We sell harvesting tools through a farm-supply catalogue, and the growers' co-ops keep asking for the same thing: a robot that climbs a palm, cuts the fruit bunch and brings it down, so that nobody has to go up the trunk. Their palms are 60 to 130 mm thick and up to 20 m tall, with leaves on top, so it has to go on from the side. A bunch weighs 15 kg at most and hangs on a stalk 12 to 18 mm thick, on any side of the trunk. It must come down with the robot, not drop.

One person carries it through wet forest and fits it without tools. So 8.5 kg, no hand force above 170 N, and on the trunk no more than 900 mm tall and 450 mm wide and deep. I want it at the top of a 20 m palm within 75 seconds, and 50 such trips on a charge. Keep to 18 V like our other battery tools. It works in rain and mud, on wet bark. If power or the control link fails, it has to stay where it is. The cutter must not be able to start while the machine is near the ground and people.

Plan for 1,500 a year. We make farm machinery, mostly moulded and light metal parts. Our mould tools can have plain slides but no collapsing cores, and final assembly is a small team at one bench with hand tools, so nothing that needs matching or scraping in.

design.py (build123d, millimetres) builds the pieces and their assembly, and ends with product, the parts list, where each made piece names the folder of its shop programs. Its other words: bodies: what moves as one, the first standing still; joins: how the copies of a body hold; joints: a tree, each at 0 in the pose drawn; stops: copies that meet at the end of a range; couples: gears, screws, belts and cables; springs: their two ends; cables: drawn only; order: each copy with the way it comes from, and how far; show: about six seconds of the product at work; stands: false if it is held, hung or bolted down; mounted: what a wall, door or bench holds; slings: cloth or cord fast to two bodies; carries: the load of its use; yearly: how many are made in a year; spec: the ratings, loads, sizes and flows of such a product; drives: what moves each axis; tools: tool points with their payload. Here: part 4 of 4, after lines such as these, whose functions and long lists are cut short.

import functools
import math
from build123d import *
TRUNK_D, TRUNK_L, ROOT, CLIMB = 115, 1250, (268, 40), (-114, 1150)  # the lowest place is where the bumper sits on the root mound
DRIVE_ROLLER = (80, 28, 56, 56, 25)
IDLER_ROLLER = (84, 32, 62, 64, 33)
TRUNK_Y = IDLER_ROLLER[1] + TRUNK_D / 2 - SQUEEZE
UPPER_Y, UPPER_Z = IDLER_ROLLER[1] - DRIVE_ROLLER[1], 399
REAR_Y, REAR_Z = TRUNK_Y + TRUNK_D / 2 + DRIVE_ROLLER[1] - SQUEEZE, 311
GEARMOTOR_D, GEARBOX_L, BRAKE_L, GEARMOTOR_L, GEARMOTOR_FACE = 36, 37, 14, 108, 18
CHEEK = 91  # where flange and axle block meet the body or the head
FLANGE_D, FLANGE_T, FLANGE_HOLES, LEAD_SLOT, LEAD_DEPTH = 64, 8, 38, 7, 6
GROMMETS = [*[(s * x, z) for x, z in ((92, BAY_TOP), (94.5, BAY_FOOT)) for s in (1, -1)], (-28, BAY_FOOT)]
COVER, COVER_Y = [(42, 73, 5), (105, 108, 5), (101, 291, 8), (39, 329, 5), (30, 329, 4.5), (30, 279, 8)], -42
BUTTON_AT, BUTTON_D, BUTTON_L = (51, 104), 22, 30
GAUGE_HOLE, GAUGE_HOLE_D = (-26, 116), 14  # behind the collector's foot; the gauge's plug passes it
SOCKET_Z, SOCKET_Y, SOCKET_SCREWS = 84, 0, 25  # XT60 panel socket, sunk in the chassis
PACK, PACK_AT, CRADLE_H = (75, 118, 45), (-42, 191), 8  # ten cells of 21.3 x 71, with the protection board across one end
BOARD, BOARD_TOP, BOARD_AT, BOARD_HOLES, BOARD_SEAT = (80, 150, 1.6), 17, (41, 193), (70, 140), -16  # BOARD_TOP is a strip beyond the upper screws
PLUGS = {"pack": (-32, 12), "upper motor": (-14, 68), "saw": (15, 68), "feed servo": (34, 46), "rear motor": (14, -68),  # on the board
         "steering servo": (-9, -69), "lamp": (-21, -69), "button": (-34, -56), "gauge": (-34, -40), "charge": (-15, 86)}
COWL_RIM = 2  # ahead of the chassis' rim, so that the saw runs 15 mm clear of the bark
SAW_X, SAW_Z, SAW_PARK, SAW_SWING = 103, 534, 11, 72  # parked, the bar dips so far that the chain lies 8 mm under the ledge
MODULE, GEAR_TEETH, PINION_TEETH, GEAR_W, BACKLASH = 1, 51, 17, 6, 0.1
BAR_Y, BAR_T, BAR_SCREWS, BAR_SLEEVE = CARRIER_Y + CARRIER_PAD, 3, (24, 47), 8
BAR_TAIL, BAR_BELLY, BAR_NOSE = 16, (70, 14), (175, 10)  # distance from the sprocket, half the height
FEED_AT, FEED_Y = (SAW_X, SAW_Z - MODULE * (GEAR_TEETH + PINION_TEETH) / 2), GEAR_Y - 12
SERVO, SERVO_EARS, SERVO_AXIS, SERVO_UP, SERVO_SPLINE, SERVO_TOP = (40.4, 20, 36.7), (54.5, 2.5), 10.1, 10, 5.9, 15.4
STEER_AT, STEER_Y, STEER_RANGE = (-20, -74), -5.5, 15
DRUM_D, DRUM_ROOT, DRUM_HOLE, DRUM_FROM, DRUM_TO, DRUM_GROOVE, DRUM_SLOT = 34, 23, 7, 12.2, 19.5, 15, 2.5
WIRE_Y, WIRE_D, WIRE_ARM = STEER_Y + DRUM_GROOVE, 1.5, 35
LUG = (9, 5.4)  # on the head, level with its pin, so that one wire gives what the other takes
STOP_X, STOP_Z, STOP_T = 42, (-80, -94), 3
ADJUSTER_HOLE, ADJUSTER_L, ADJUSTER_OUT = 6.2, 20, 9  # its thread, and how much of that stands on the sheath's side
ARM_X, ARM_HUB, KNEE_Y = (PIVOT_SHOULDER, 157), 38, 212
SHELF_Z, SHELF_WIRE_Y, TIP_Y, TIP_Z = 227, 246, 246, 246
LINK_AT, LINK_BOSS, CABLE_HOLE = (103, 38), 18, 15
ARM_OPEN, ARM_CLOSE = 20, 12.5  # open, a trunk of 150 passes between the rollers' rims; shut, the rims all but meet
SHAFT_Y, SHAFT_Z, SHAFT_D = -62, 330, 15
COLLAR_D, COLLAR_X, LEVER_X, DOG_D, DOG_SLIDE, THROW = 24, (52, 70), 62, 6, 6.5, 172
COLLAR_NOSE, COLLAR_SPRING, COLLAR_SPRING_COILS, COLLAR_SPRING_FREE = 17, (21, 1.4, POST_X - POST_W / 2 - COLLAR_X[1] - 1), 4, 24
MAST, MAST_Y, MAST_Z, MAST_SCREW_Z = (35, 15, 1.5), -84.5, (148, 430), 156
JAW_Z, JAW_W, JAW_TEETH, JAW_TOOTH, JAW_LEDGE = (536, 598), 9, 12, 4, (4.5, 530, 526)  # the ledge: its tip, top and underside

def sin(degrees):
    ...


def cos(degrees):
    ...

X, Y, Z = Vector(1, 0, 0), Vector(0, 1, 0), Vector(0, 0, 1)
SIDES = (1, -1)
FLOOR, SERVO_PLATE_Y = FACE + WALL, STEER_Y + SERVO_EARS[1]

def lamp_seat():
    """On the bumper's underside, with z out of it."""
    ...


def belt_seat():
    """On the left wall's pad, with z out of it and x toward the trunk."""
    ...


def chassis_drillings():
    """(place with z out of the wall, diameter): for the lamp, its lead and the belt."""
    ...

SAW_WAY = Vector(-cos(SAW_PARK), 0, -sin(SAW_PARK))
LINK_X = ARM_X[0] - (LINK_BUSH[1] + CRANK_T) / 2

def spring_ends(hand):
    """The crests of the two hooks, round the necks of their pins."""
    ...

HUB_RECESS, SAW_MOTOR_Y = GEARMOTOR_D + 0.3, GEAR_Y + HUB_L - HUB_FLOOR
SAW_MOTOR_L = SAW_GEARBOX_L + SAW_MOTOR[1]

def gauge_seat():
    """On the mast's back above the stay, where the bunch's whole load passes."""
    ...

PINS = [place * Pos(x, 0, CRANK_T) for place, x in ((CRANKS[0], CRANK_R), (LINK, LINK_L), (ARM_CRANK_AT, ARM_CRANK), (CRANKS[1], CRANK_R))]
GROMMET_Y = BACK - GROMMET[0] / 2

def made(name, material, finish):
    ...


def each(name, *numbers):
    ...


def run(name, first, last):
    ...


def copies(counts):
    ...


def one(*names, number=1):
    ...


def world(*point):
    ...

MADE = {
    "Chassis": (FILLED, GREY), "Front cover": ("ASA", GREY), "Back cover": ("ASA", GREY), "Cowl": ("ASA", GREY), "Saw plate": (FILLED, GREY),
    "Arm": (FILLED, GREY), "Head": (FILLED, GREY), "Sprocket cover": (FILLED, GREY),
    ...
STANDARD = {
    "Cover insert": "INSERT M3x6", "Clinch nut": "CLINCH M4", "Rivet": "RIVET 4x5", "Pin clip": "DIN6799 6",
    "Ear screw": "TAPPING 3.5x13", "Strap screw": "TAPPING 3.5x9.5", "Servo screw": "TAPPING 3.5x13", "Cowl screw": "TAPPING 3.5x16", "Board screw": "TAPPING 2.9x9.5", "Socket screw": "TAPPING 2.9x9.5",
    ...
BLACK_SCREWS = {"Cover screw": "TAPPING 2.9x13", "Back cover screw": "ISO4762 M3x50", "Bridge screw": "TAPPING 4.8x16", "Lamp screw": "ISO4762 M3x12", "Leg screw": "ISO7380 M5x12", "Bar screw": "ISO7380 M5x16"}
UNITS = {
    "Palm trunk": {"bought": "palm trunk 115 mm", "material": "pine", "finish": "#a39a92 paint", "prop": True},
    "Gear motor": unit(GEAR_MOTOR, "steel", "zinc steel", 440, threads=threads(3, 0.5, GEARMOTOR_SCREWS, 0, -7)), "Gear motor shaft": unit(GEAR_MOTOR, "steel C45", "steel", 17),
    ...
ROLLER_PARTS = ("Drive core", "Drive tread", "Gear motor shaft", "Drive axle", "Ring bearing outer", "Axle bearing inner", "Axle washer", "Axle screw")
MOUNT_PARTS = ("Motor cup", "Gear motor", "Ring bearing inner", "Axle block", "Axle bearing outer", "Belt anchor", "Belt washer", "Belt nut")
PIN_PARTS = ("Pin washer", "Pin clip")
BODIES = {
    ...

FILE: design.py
    "frame": [*one("Chassis", "Front cover", "Power button", "Button seal", "Power button nut", "Back cover", "Battery pack", "Pack strap", "Controller", "Charge socket", "Lamp base", "Lamp lens", "Motor bracket", "Block cap",
                   "Saw plate", "Cowl", "Bridge", "Mast foot", "Strain gauge", "Mast", "Mast plug", "Jaw tie", "Rivet nut", "Stay", "Stay washer", "Stay screw", "Clinch nut", "Hatch seal", "Bay seal", "Socket cap", "Gauge grommet",
                   "Servo plate", "Belt", "Buckle", "Buckle strap", "Buckle tongue", "Belt screw", "Right spring", "Left spring", *MOUNT_PARTS), "Ring bearing outer-3", *each("Adjuster nut", 1, 2, 5, 6),
              *copies({"Insert": 14, "Cover screw": 3, "Cover insert": 4, "Cable grommet": 5, "Seal washer": 7, "Back cover screw": 4, "Keeper washer": 2, "Keeper screw": 2, "Ear screw": 2, "Strap screw": 2, "Board screw": 4, "Socket screw": 2, "Lamp screw": 2, "Lamp nut": 2, "Gear motor screw": 4, "Bracket screw": 4,
                       "Block screw": 4, "Pivot block": 2, "Pivot block washer": 4, "Pivot block screw": 4, "Servo": 2, "Servo screw": 7, "Servo plate screw": 4, "Servo plate nut": 4, "Cable adjuster": 2, "Tension block": 2, "Tension block washer": 4,
                       "Tension block screw": 4, "Saw plate screw": 2, "Cowl screw": 4, "Bridge screw": 4, "Rivet": 5, "Mast screw": 2, "Tine": 2, "Jaw": 2})],
    "upper roller": one(*ROLLER_PARTS),
    "lower roller": [*one("Idler core", "Idler tread"), *run("Idler bearing outer", 1, 2)],
    "arm": [*one("Arm", "Arm hub", "Pivot shaft", "End washer", "Arm bolt", "Arm crank", "Pivot hub", "Link insert", "Link bush", "Link washer", "Link screw", "Crank washer", "End screw", "Thrust washer"),
            *one("Spring pin", *PIN_PARTS, number=3), *run("Cable adjuster", 3, 4), *each("Adjuster nut", 3, 4, 7, 8), *copies({"Idler bearing inner": 2, "Spacer": 3})],
    "link": ["Link-1", *one("Spring pin", *PIN_PARTS, number=2)],
    "head": [*one("Head", "Steering pin", "Long belt screw"), "End washer-2", "End screw-2", *one(*MOUNT_PARTS, number=2), *run("Keeper washer", 3, 4), *run("Keeper screw", 3, 4),
             *run("Insert", 15, 16), *run("Gear motor screw", 5, 8), *run("Block screw", 5, 6), *run("Leg screw", 1, 4)],
    "rear roller": one(*ROLLER_PARTS, number=2),
    "steering drum": [*one("Servo output", "Servo horn", "Horn screw", "Steering drum"), *run("Drum screw", 1, 2)],
    "tensioner": [*one("Tension shaft", "Spring pin", "Stop pin", "Dog pin", "Collar spring", "Collar washer", *PIN_PARTS), *one(*PIN_PARTS, number=4), *copies({"Tension crank": 2, "Crank hub": 2, "Cross pin": 2})],
    "lever": one("Lever collar", "Lever", "Lever grip"),
    "saw": [*one("Saw hub", "Saw motor", "Saw carrier", "Saw bar", "Saw chain", "Sprocket cover", "Tension pawl", "Tension screw"), "Ring bearing inner-3",
            *copies({"Saw motor screw": 4, "Carrier screw": 4, "Bar screw": 2, "Bar sleeve": 2})],
    "sprocket": one("Saw motor shaft", "Saw sprocket", "Sprocket washer", "Sprocket screw"),
    "nose wheel": one("Nose wheel"),
    "feed pinion": ["Servo output-2", "Feed pinion-1", "Pinion screw-1"],
}


def hinge(name, on, moves, at, axis, **more):
    return {"name": name, "type": "hinge", "on": on, "moves": moves, "at": world(*at), "axis": list(axis), **more}


JOINTS = [
    {"name": "climb", "type": "slide", "on": "trunk", "moves": "frame", "at": world(0, TRUNK_Y, 0), "axis": list(Z), "range": list(CLIMB), "comes_out": True, "holds_by": one("Drive tread", "Palm trunk")},
    hinge("upper roller", "frame", "upper roller", (0, UPPER_Y, UPPER_Z), -X),
    hinge("lower roller", "frame", "lower roller", (0, 0, 0), -X),
    # The springs shut the arm on the trunk. With the belt unbuckled and the tensioner thrown off they close up, captive on their pins, and keep the arm at its widest, so that the trunk goes in from the left.
    hinge("arm", "frame", "arm", (0, 0, 0), X, range=[-ARM_OPEN, ARM_CLOSE], after={"climb": CLIMB[1], "tensioner": THROW}, holds_by="load"),
    # The link hangs loose on its bush: it lines up with the right spring, and folds aside when that goes slack
    hinge("link", "arm", "link", (LINK_X, *LINK_AT), X, slack=True, range=[-25, 25]),
    hinge("steering", "arm", "head", (0, KNEE_Y, REAR_Z), Y, range=[-STEER_RANGE, STEER_RANGE]),
    hinge("rear roller", "head", "rear roller", (0, REAR_Y, REAR_Z), X),
    hinge("steering drum", "frame", "steering drum", (STEER_AT[0], STEER_Y, STEER_AT[1]), Y),
    hinge("tensioner", "frame", "tensioner", (0, SHAFT_Y, SHAFT_Z), X, range=[0, THROW], after={"lever.turn": -THROW}),
    {**hinge("lever", "tensioner", "lever", (LEVER_X, SHAFT_Y, SHAFT_Z), X), "type": "turn-slide", "range": {"slide": [0, DOG_SLIDE], "turn": [-THROW, 0]}, "after": {"lever.slide": DOG_SLIDE}},
    hinge("saw swing", "frame", "saw", (SAW_X, COWL_RIM, SAW_Z), Y, range=[0, SAW_SWING]),
    hinge("feed pinion", "frame", "feed pinion", (FEED_AT[0], FEED_Y, FEED_AT[1]), Y),
    hinge("saw chain", "saw", "sprocket", (SAW_X, BAR_Y, SAW_Z), Y),
    hinge("nose wheel", "saw", "nose wheel", Vector(SAW_X, BAR_Y, SAW_Z) + SAW_WAY * BAR_NOSE[0], Y),
]

# Inserts are knurled and set hot; each bearing in a roller is shut in between the core's shoulder and a metal one. Welds are TIG fillets.
# Silicone sealant closes the lead slots of both motor cups, and the gap between the rear one and the head.
JOINS = [
    *[[insert, "Chassis-1", "press"] for insert in run("Insert", 1, 14)], *[[insert, "Head-1", "press"] for insert in run("Insert", 15, 16)], ["Link insert-1", "Arm-1", "press"],
    *[[insert, "Back cover-1", "press"] for insert in run("Cover insert", 1, 4)], ["Hatch seal-1", "Front cover-1", "glue"], ["Bay seal-1", "Back cover-1", "glue"],
    ["Socket cap-1", "Charge socket-1", "press"], ["Gauge grommet-1", "Front cover-1", "snap"], ["Arm-1", "Arm hub-1", "overmould"], ["Arm crank-1", "Pivot hub-1", "weld"],
    ["Ring bearing outer-3", "Saw plate-1", "press"], *[[sleeve, "Sprocket cover-1", "press"] for sleeve in run("Bar sleeve", 1, 2)],
    *[[tine, part, "weld"] for tine in run("Tine", 1, 2) for part in one("Mast plug", "Jaw tie")], *[[pin, "Tension shaft-1", "press"] for pin in run("Cross pin", 1, 2)], ["Clinch nut-1", "Mast foot-1", "press"],
    *[[*one(a, b, number=k), how] for k in (1, 2) for a, b, how in (
        ("Drive tread", "Drive core", "overmould"), ("Ring bearing outer", "Drive core", "press"), ("Axle bearing outer", "Axle block", "press"),
        ("Tension crank", "Crank hub", "weld"), ("Cross pin", "Crank hub", "press"), ("Jaw", "Tine", "weld"))],
    ["Idler tread-1", "Idler core-1", "overmould"], *[[ring, "Idler core-1", "press"] for ring in run("Idler bearing outer", 1, 2)],
    ["Spring pin-1", "Tension crank-1", "weld"], ["Stop pin-1", "Tension crank-2", "weld"], ["Spring pin-2", "Link-1", "weld"], ["Spring pin-3", "Arm crank-1", "weld"],
    ["Dog pin-1", "Tension shaft-1", "press"], ["Lever-1", "Lever collar-1", "weld"], ["Lever grip-1", "Lever-1", "press"], ["Steering pin-1", "Head-1", "press"],
    ["Strain gauge-1", "Mast-1", "glue"], ["Rivet nut-1", "Mast-1", "crimp"],
]


def put(what, way=None, travel=40, **more):
    return {"put": [what] if isinstance(what, str) else what, **({"from": list(way), "travel": travel} if way else {}), **more}


def group(name, *steps):
    return {"group": name, "steps": list(steps)}


def roller_steps(k, way):
    """A driven roller round its motor; way points from the motor to the axle block."""
    return [
        put(f"Motor cup-{k}"), put(one("Gear motor", "Gear motor shaft", number=k), -way, 130), put(run("Gear motor screw", 4 * k - 3, 4 * k), way, 30),
        put(f"Drive axle-{k}", way), put(one("Ring bearing inner", "Ring bearing outer", number=k), way, 200),
        group(f"roller {k}", put(f"Drive core-{k}"), put(f"Drive tread-{k}", in_place="poured")), put(f"@roller {k}", way, 200),
        group(f"axle block {k}", put(f"Axle block-{k}"), put(one("Axle bearing inner", "Axle bearing outer", number=k), way, 15),
              put(run("Keeper washer", 2 * k - 1, 2 * k), way, 10), put(run("Keeper screw", 2 * k - 1, 2 * k), way, 10)), put(f"@axle block {k}", way, 20),
        put(f"Axle washer-{k}", way, 10), put(f"Axle screw-{k}", way, 20)]


def adjuster_steps(k, way, sideways):
    """An adjuster comes along way with its outer nut on it, into the inner nut."""
    return [put(f"Adjuster nut-{k}", sideways, 30), group(f"adjuster {k}", put(f"Cable adjuster-{k}"), put(f"Adjuster nut-{k + 4}", -way, 20)), put(f"@adjuster {k}", way, ADJUSTER_L - ADJUSTER_OUT + 1)]


LAMP_OUT, BELT_OUT = (seat.z_axis.direction for seat in (lamp_seat(), belt_seat()))
# Every lead is plugged in from behind while the bay is open: the back cover is the robot's last piece
ORDER = [
    put("Chassis-1"), put(run("Insert", 1, 10), Y), put(run("Insert", 11, 14), -Y),
    put(one("Lamp base", "Lamp lens"), LAMP_OUT), put(run("Lamp screw", 1, 2), LAMP_OUT), put(run("Lamp nut", 1, 2), -LAMP_OUT, 8),
    group("steering", put(one("Servo", "Servo output")), put("Servo plate-1", Y), put(run("Servo plate screw", 1, 4), -Y), put(run("Servo plate nut", 1, 4), Y)), put("@steering", Y, 60), put(run("Servo screw", 1, 3), Y),
    put("Servo horn-1", Y), put("Horn screw-1", Y), put("Steering drum-1", Y), put(run("Drum screw", 1, 2), Y), *adjuster_steps(1, X, Y), *adjuster_steps(2, X, Y),
    group("upper roller", *roller_steps(1, X), put("Motor bracket-1", -X), put(run("Bracket screw", 1, 4), -X)), put("@upper roller", Y, 100), put(run("Block screw", 1, 4), Y),
    group("idler", put("Idler core-1"), put("Idler tread-1", in_place="poured"),
          *[put(one("Idler bearing inner", "Idler bearing outer", number=k), X * s, 15) for k, s in enumerate(SIDES, 1)], put("Pivot shaft-1", X, 260),
          *[put(copy, X * s, 90) for k, s in enumerate(SIDES, 1) for copy in one("Spacer", "Pivot block", number=k)], put("Spacer-3", X, 60)),
    put("@idler", Y, 100), put(run("Pivot block washer", 1, 4), Y), put(run("Pivot block screw", 1, 4), Y, 50),
    put("Charge socket-1", Y), put(run("Socket screw", 1, 2), Y), put("Socket cap-1", Y),
    put("Battery pack-1", Y, 60), put("Pack strap-1", Y, 50), put(run("Strap screw", 1, 2), Y), put("Controller-1", Y), put(run("Board screw", 1, 4), Y),
    group("front", put("Front cover-1"), put("Button seal-1", -Y), put("Power button-1", -Y), put("Power button nut-1", Y), put("Hatch seal-1", Y)), put("@front", -Y, 50), put(run("Seal washer", 1, 7), -Y), put(run("Cover screw", 1, 3), -Y),
    put("Gauge grommet-1", -Y, 10),
    group("saw", put("Saw plate-1"), put(one("Ring bearing inner", "Ring bearing outer", number=3), -Y, 15),
          group("saw motor", put("Saw hub-1"), put(one("Saw motor", "Saw motor shaft"), -Y), put(run("Saw motor screw", 1, 4), Y)), put("@saw motor", -Y),
          group("carrier", put("Saw carrier-1"), put("Tension pawl-1", Y, 15), put("Tension screw-1", SAW_WAY, 30)), put("@carrier", Y), put(run("Carrier screw", 1, 4), Y),
          put("Saw sprocket-1", Y), put("Sprocket washer-1", Y), put("Sprocket screw-1", Y),
          group("feed", put(one("Servo", "Servo output", number=2)), put("Feed pinion-1", Y), put("Pinion screw-1", Y)), put("@feed", -Y), put(run("Servo screw", 4, 7), -Y)),
    put("Cowl-1", -Y, 130), put(run("Ear screw", 1, 2), Y, 90), put("@saw", Y, 120), put(run("Saw plate screw", 1, 2), Y), put(run("Cowl screw", 1, 4), Y),
    put(one("Saw bar", "Nose wheel"), Y), put("Saw chain-1", in_place="wound"), group("guard", put("Sprocket cover-1"), put(run("Bar sleeve", 1, 2), Y, 10)), put("@guard", Y), put(run("Bar screw", 1, 2), Y),
    group("tensioner", put("Tension shaft-1"), put("Dog pin-1", -Y), group("lever", put("Lever collar-1"), put("Lever-1", -Z), put("Lever grip-1", X, 60)), put("@lever", X, 80),
          put("Collar spring-1", X, 60), put("Collar washer-1", X, 60),
          *[step for k, (s, pin) in enumerate(zip(SIDES, one("Spring pin", "Stop pin")), 1) for step in (
              put(f"Tension block-{k}", X * s), group(f"crank {k}", put(f"Crank hub-{k}"), put(f"Tension crank-{k}", X * s), put(pin, X * s)), put(f"@crank {k}", X * s), put(f"Cross pin-{k}", -Y))]),
    group("collector", put("Mast foot-1"), put("Clinch nut-1", Y), put("Bridge-1", -Y), put(run("Rivet", 1, 5), -Y)), put("@collector", -Y), put(run("Bridge screw", 1, 4), -Y),
    put("@tensioner", -Y, 60), put("Block cap-1", -Y), put(run("Tension block washer", 1, 4), -Y), put(run("Tension block screw", 1, 4), -Y, 50),
    group("fork", put("Mast plug-1"), *[step for k, s in enumerate(SIDES, 1) for step in (group(f"tine {k}", put(f"Tine-{k}"), put(f"Jaw-{k}", -X * s)), put(f"@tine {k}", Z))], put("Jaw tie-1", -Y)),
    group("mast", put("Mast-1"), put("Rivet nut-1", Y), put("Strain gauge-1", Y, 10), put("@fork", Z), put("Mast screw-2", Y)),
    put("Stay-1", -Y, 70), put("@mast", Z, 50), put("Mast screw-1", -Y), put("Stay washer-1", Y), put("Stay screw-1", Y, 80),
    group("arm", put("Arm hub-1"), put("Arm-1", X, 60), put("Link insert-1", X), put("Link bush-1", -X), group("link", put("Link-1"), put("Spring pin-2", X)), put("@link", -X), put("Link washer-1", -X), put("Link screw-1", -X, 50),
          *adjuster_steps(3, -Z, Y), *adjuster_steps(4, -Z, Y),
          group("head", put("Head-1"), put(run("Insert", 15, 16), -Y), put("Steering pin-1", Y, 70)), put("@head", Y, 60),
          put("Thrust washer-1", -Y, 10), put("End washer-2", -Y, 10), put("End screw-2", -Y),
          group("rear roller", *roller_steps(2, -X)), put("@rear roller", -Y, 100), put(run("Leg screw", 1, 4), X), put(run("Block screw", 5, 6), -Y)),
    put("@arm", X, 60), put("End washer-1", X), put("Arm bolt-1", X),
    group("arm crank", put("Pivot hub-1"), put("Arm crank-1", -X), put("Spring pin-3", -X)), put("@arm crank", -X), put("Crank washer-1", -X), put("End screw-1", -X),
    put("Right spring-1", X), put("Left spring-1", -X), put(run("Pin washer", 1, 2), X, 10), put(run("Pin washer", 3, 4), -X, 10), *[put(f"Pin clip-{k}", -Plane(place).x_dir, 12) for k, place in enumerate(PINS, 1)],
    put([*one("Belt", "Buckle strap", "Buckle", "Buckle tongue"), *run("Belt anchor", 1, 2)], -X),
    put("Belt washer-1", Y), put("Belt nut-1", Y), put("Belt screw-1", BELT_OUT, 25), put("Belt washer-2", -Z), put("Belt nut-2", -Z), put("Long belt screw-1", -X, 30),
    put(run("Cable grommet", 1, 5), Y), group("back", put("Back cover-1"), put(run("Cover insert", 1, 4), -Y), put("Bay seal-1", -Y)), put("@back", Y, 30), put(run("Back cover screw", 1, 4), -Y, 60),
    put("Palm trunk-1", -Z, TRUNK_L),
]


def cable(d, finish, first, last, *stretches):
    """A cable through (body, points) stretches; it leaves along first and arrives along last."""
    places = [(body, Vector(p)) for body, points in stretches for p in points]
    steps = [(b[1] - a[1]).normalized() for a, b in zip(places, places[1:])]
    ways = [first, *[(a + b).normalized() for a, b in zip(steps, steps[1:])], last]
    return {"d": d, "finish": finish, "through": [[body, world(*p), list(way)] for (body, p), way in zip(places, ways)]}


def plug(name, across=0, along=0):
    return BOARD_AT[0] - PLUGS[name][0] + across, BOARD_SEAT + BOARD[2] + 8, BOARD_AT[1] + PLUGS[name][1] + along


def beside(path, angle, radius):
    """The way of one cable in a bundle that follows the path."""
    points, out, moved = [Vector(p) for p in path], Y, []
    for k, point in enumerate(points):
        way = (points[min(k + 1, len(points) - 1)] - points[max(k - 1, 0)]).normalized()
        out = (out - way * out.dot(way)).normalized()
        moved.append(point + (out * cos(angle) + way.cross(out) * sin(angle)) * radius)
    return moved


def strand(angle):
    """One of the three cables that lie side by side from the bumper through the loop and the arm."""
    points = beside([*LOOP, *THROUGH_ARM], angle, 3)
    return ("frame", points[:2]), ("arm", points[2:])


def servo_lead(first, path):
    """Ground, supply and signal."""
    return [cable(1.3, f"{colour} plastic", first, -Y, ("frame", beside(path, 120 * k, 0.8))) for k, colour in enumerate(("brown", "red", "orange"))]


def through(k, dx=0, dy=0):
    """Downward through a grommet."""
    x, z = GROMMETS[k]
    return [(x + dx, GROMMET_Y + dy, z + dz) for dz in (7, 0, -6)]


def bowden(k, s, angle):
    """Sheath and wire of a steering cable."""
    z, x = STOP_Z[k], s * WIRE_ARM
    rise = [(28, 236, 176), (33, 243, 190)] if s > 0 else [(8, 236, 170), (-24, 243, 180)]
    inside = [("frame", [(STOP_X + STOP_T / 2 + ADJUSTER_OUT + 6, WIRE_Y, z), (80, 8, (z - 92) / 2)]), *strand(angle), ("arm", [*rise, (x, SHELF_WIRE_Y, 202), (x, SHELF_WIRE_Y, SHELF_Z - STOP_T / 2 - ADJUSTER_OUT - 6)])]
    drum = ("steering drum", [(STEER_AT[0], WIRE_Y, STEER_AT[1] + s * (DRUM_ROOT + WIRE_D) / 2)]), ("frame", [(STOP_X - 12, WIRE_Y, z)])
    ends = ("arm", [(x, SHELF_WIRE_Y, SHELF_Z + 12)]), ("head", [(x, SHELF_WIRE_Y, REAR_Z + LUG[1] / 2)])
    return [cable(4.5, "black plastic", X, Z, *inside), cable(WIRE_D, "stainless steel", X, Z, *drum, *inside, *ends)]


LOOP = [(106, 7, -91), (128, 13, -96), (149, 20, -78), (147, 23, -48), (139, 33, -23)]
THROUGH_ARM = [(137, 46, -3.5), (137, 66, 25.5), (137, 87, 56), (137, 108, 73), (137, 130, 82.3), (137, 171, 94), (137, 212, 105.7), (128, 233, 109), (104, 243, 118), (80, 239.5, 133), (46, 233.4, 155)]
LEFT_CHEEK = [(-72, -6, -86), (-98, 2, -76), (-101, 6, -50), (-93.5, 14, -24), (-93.5, 14, 24), (-95, 9, 60), *through(3, 0, -1.8)[::-1], (-84, 2, 111), (-60, -4, 109)]
RIGHT_PILLAR = [(106, -38, 470), (105.5, -28, 427), (104.5, -25, 414), (106, -21, 392), (106.5, -16, 366), (100, -2, 334)]
GAUGE_AT = gauge_seat().position + Y
CONNECTOR = [(99, 4, 86), (99, 4, 48)]


def shifted(points, by):
    return [Vector(p) + by for p in points]


# Supply: the pack gives 18 V through a 30 A fuse and a 35 A relay, whose coil the button switches, so that the button cuts all drives and shuts the brakes.
# 18 V rail: upper and rear gear motor (6 A, 13 A peak, each on a 30 A bridge; six cores with the Hall encoder and the brake), their brakes (0.11 A each, on one high-side transistor),
# saw motor (9.5 A, 24 A peak, on a MOSFET with a freewheel diode; two 2.5 mm2 leads), lamp (60 mA, on a transistor), the button's ring lamp.
# The saw has a second switch, a changeover relay that shorts and so brakes its motor: it pulls in only while the remote's key is held and the rollers have counted 2.5 m of climb.
# The saw's current sets its feed, so that the chain (5 m/s, 22 N, 70 N peak) doesn't bog.
# 7.4 V 5 A converter: steering servo and feed servo, which never work together (4 A at stall, three cores each). 3.3 V 2 A converter: radio controller, encoders, buzzer,
# and the amplifier of the strain gauge (a red and a black twin lead). The charge socket feeds the pack through a 7 A fuse and two diodes in parallel, so its contacts are dead.
# The rear motor's lead parts at a round connector beside the lower roller, which passes the holes in the arm.
CABLES = [
    *[cable(3.6, colour, X, -Y, ("frame", [(PACK_AT[0] + PACK[0] / 2, 6, plug("pack")[2] + dz), (40, 13, plug("pack")[2] + dz), (66, 10, plug("pack")[2] + dz), plug("pack", 0, dz)])) for colour, dz in (("red silicone", 3.6), ("black silicone", -3.6))],
    *[cable(2.6, colour, -Y, -Y, ("frame", [(3.6 * s, SOCKET_Y - 14, SOCKET_Z), (-3 + 2 * s, -24 - 1.5 * s, 78), (-20, -20 - 2 * s, 75), (-27 + 1.4 * s, -2, 80), *through(4, 1.4 * s)[::-1],
                                           (-14, 14 + 1.4 * s, 118), (2 + 1.4 * s, 15, 150), (6 + 1.4 * s, 16, 262), (40, 14, 282 - 1.4 * s), plug("charge", 2.5 * s)])) for colour, s in (("red silicone", 1), ("black silicone", -1))],
    cable(3, "black plastic", Y, -Y, ("frame", [(BUTTON_AT[0], COVER_Y + BUTTON_L, BUTTON_AT[1]), (54, 0, 108), (66, 8, 120), (74, 5, 133), plug("button")])),
    *[cable(1.3, colour, -Z, -Y, ("frame", [GAUGE_AT + Vector(dx, 0, -8), (dx - 9, -75.5, 324), *[(dx - 10, -75.5, z) for z in (300, 190, 160, 148)], (dx - 25, -62, 132), (dx - 41, -51, 116), (dx - 40, -48, 107), (dx + GAUGE_HOLE[0] - 2, -49, GAUGE_HOLE[1] - 3),
                                          *[(GAUGE_HOLE[0] + dx, y, GAUGE_HOLE[1]) for y in (COVER_Y - 1.5, FLOOR)], (dx - 18, -18, 113), (4, 4, 113 + dx), (56, 12, 142 + dx), (72, 5, 152 + dx), plug("gauge", 0, dx)])) for colour, dx in (("red plastic", -0.7), ("black plastic", 0.7))],
    cable(5, "yellow plastic", -Z, -Y, ("frame", [(3 - CHEEK, UPPER_Y, UPPER_Z - GEARMOTOR_D / 2 + 2), (3 - CHEEK, UPPER_Y, UPPER_Z - FLANGE_D / 2), (-90, 7, 354), (-90.5, 10, 330), *through(1),
                                                  (-83, 9, 285), (-56, 9, 280), (24, 9, 276), (50, 6, 268), plug("upper motor")])),
    *[cable(3, colour, -Y, -Y, ("saw", [Vector(SAW_X, SAW_MOTOR_Y - SAW_MOTOR_L - 5, SAW_Z) - SAW_WAY * 13 * s]),
            ("frame", [(SAW_X + 1 + s * 8, -94, 520), (104 + 2 * s, -84, 505), *shifted([(106, -60, 486), *RIGHT_PILLAR], Y * (3.2 if s > 0 else 0)), *through(0, 1.55 * s, 1.2), (80 + 2 * s, 14, 286), (44, 14, 268 + 2 * s), (30 + 2 * s, 6, 263), plug("saw", 2.5 * s)]))
      for colour, s in (("red silicone", 1), ("black silicone", -1))],
    *servo_lead(X, [(FEED_AT[0] + SERVO_AXIS, FEED_Y - 22.7, FEED_AT[1]), (121, -46, 494), (117, -45, 481), *shifted(RIGHT_PILLAR, Y * -3), *through(0, 0, -2), (84, 8, 280), (60, 12, 248), (14, 8, 240), plug("feed servo")]),
    *servo_lead(-X, [(STEER_AT[0] - SERVO_AXIS, STEER_Y - 22.7, STEER_AT[1]), (-46, -27, STEER_AT[1]), (-57, -22, -76), *LEFT_CHEEK, (0, -2, 108), (40, 5, 113), plug("steering servo")]),
    cable(3, "black plastic", -LAMP_OUT, -Y, ("frame", [chassis_drillings()[2][0].position, chassis_drillings()[2][0].position - LAMP_OUT * 5, (-40, -12, -89), (-56, -8, -92), *shifted(LEFT_CHEEK, Y * 3.1), (0, 6, 107), (50, 12, 114), plug("lamp")])),
    cable(5, "yellow plastic", Y, -Y, ("frame", [plug("rear motor"), (36, 10, 126), (66, 15, 119), (87, 12, 112), *through(2, -0.5)[1:], *CONNECTOR, (95, 14, 28), (93.5, 16, 0), (94, 15, -26), (99, 7, -56), (100, 7, -78)]), *strand(0),
          ("arm", [(26, 237, 168), (20, 253, 186), (33, 266, 210), (46, 269, 234)]),
          ("head", [(59, 265, 251), (73, 246, 257), (84, 228, 268), (88, 222, 294), (88, REAR_Y + FLANGE_D / 2, REAR_Z), (88, REAR_Y + GEARMOTOR_D / 2 - 2, REAR_Z)])),
    cable(13, "black plastic", -Z, -Z, ("frame", CONNECTOR)),  # six-pole connector, IP67
    *bowden(0, 1, 120), *bowden(1, -1, 240),
    cable(12, "black plastic", Vector(1, 0.3, -0.2), Vector(-0.2, 0.5, 0.8), ("frame", [(120, 10, -95)]), ("arm", LOOP[2:])),  # spiral wrap
]


def rolled(angle):
    return {"climb": math.radians(angle) * DRIVE_ROLLER[1], "upper roller": angle, "rear roller": angle, "lower roller": angle * DRIVE_ROLLER[1] / IDLER_ROLLER[1]}


def spring(hand, lower):
    low, top = spring_ends(hand)
    return {"copy": f"{hand.title()} spring-1", "from": [lower, world(*low)], "to": ["tensioner", world(*top)]}

product = {
    "name": "Palm-climbing bunch harvester",
    "yearly": 1500,
    "pieces": {**{name: made(name, *how) for name, how in MADE.items()}, **{name: {"bought": size} for name, size in STANDARD.items()},
               **{name: {"bought": size, "finish": "blackened steel"} for name, size in BLACK_SCREWS.items()}, **UNITS},
    "bodies": BODIES,
    "joins": JOINS,
    "joints": JOINTS,
    "stops": [{"joint": "tensioner", "at": 0, "between": ["Stop pin-1", "Chassis-1"]}, {"joint": "tensioner", "at": THROW, "between": ["Lever-1", "Bridge-1"]},
              {"joint": "saw swing", "at": 0, "between": ["Saw carrier-1", "Saw plate-1"]}],
    "couples": [
        {"follows": "nose wheel", "drive": "saw chain", "between": ["Nose wheel-1", "Saw sprocket-1"], "belt": "Saw chain-1"},
        {"follows": "steering drum", "drive": "steering", "ratio": -2 * WIRE_ARM / (DRUM_ROOT + WIRE_D), "cable": True},
        {"follows": "feed pinion", "drive": "saw swing", "ratio": -GEAR_TEETH / PINION_TEETH, "between": ["Feed pinion-1", "Saw hub-1"]}],
    "springs": [spring("right", "link"), spring("left", "arm"),
                {"copy": "Collar spring-1", "from": ["lever", world(COLLAR_X[1], SHAFT_Y, SHAFT_Z)], "to": ["tensioner", world(COLLAR_X[1] + COLLAR_SPRING[2], SHAFT_Y, SHAFT_Z)]}],
    "slings": [["Belt-1", "frame", "head"]],
    "cables": CABLES,
    "drives": [
        *[{"joint": joint, "by": one("Gear motor", "Gear motor shaft", number=k), "rated": 4.5, "peak": 10, "speed": 750, "brake": True} for k, joint in enumerate(("upper roller", "rear roller"), 1)],
        {"joint": "steering", "by": one("Servo", "Servo output"), "rated": 2, "peak": 6.4, "speed": 120},  # the sheaths lose 30%
        {"joint": "saw swing", "by": one("Servo", "Servo output", number=2), "rated": 3, "peak": 9, "speed": 100},
        {"joint": "saw chain", "by": one("Saw motor", "Saw motor shaft"), "rated": 0.27, "peak": 0.83, "speed": 24300}],
    "tools": [{"on": "Jaw-1", "at": world(0, MAST_Y, sum(JAW_Z) / 2), "payload_kg": 15}],
    "order": ORDER,
    "show": [{"move": rolled(600), "seconds": 1.6}, {"move": {"steering": 10}, "seconds": 0.4}, {"move": {"steering": 0}, "seconds": 0.4},
             {"move": {"saw swing": SAW_SWING, "saw chain": 1440}, "seconds": 1}, {"move": {"saw swing": 0, "saw chain": 2160}, "seconds": 0.5}, {"move": rolled(-160), "seconds": 1.6},
             {"move": {"lever.slide": DOG_SLIDE}, "seconds": 0.2}, {"move": {"lever.turn": -THROW}, "seconds": 0.5}, {"move": {"lever.slide": 0}, "seconds": 0.2},
             {"move": {"tensioner": 120}, "seconds": 0.5}, {"move": {"tensioner": THROW, "arm": -12}, "seconds": 0.6}],
    "carries": [{"on": run("Jaw", 1, 2), "newtons": 150}],
    "stands": False,
    "mounted": ["Palm trunk-1"],
    "spec": {"grams": 8500, "volts": 18, "loads": [{"joint": "tensioner", "newtons": 170}]},
}
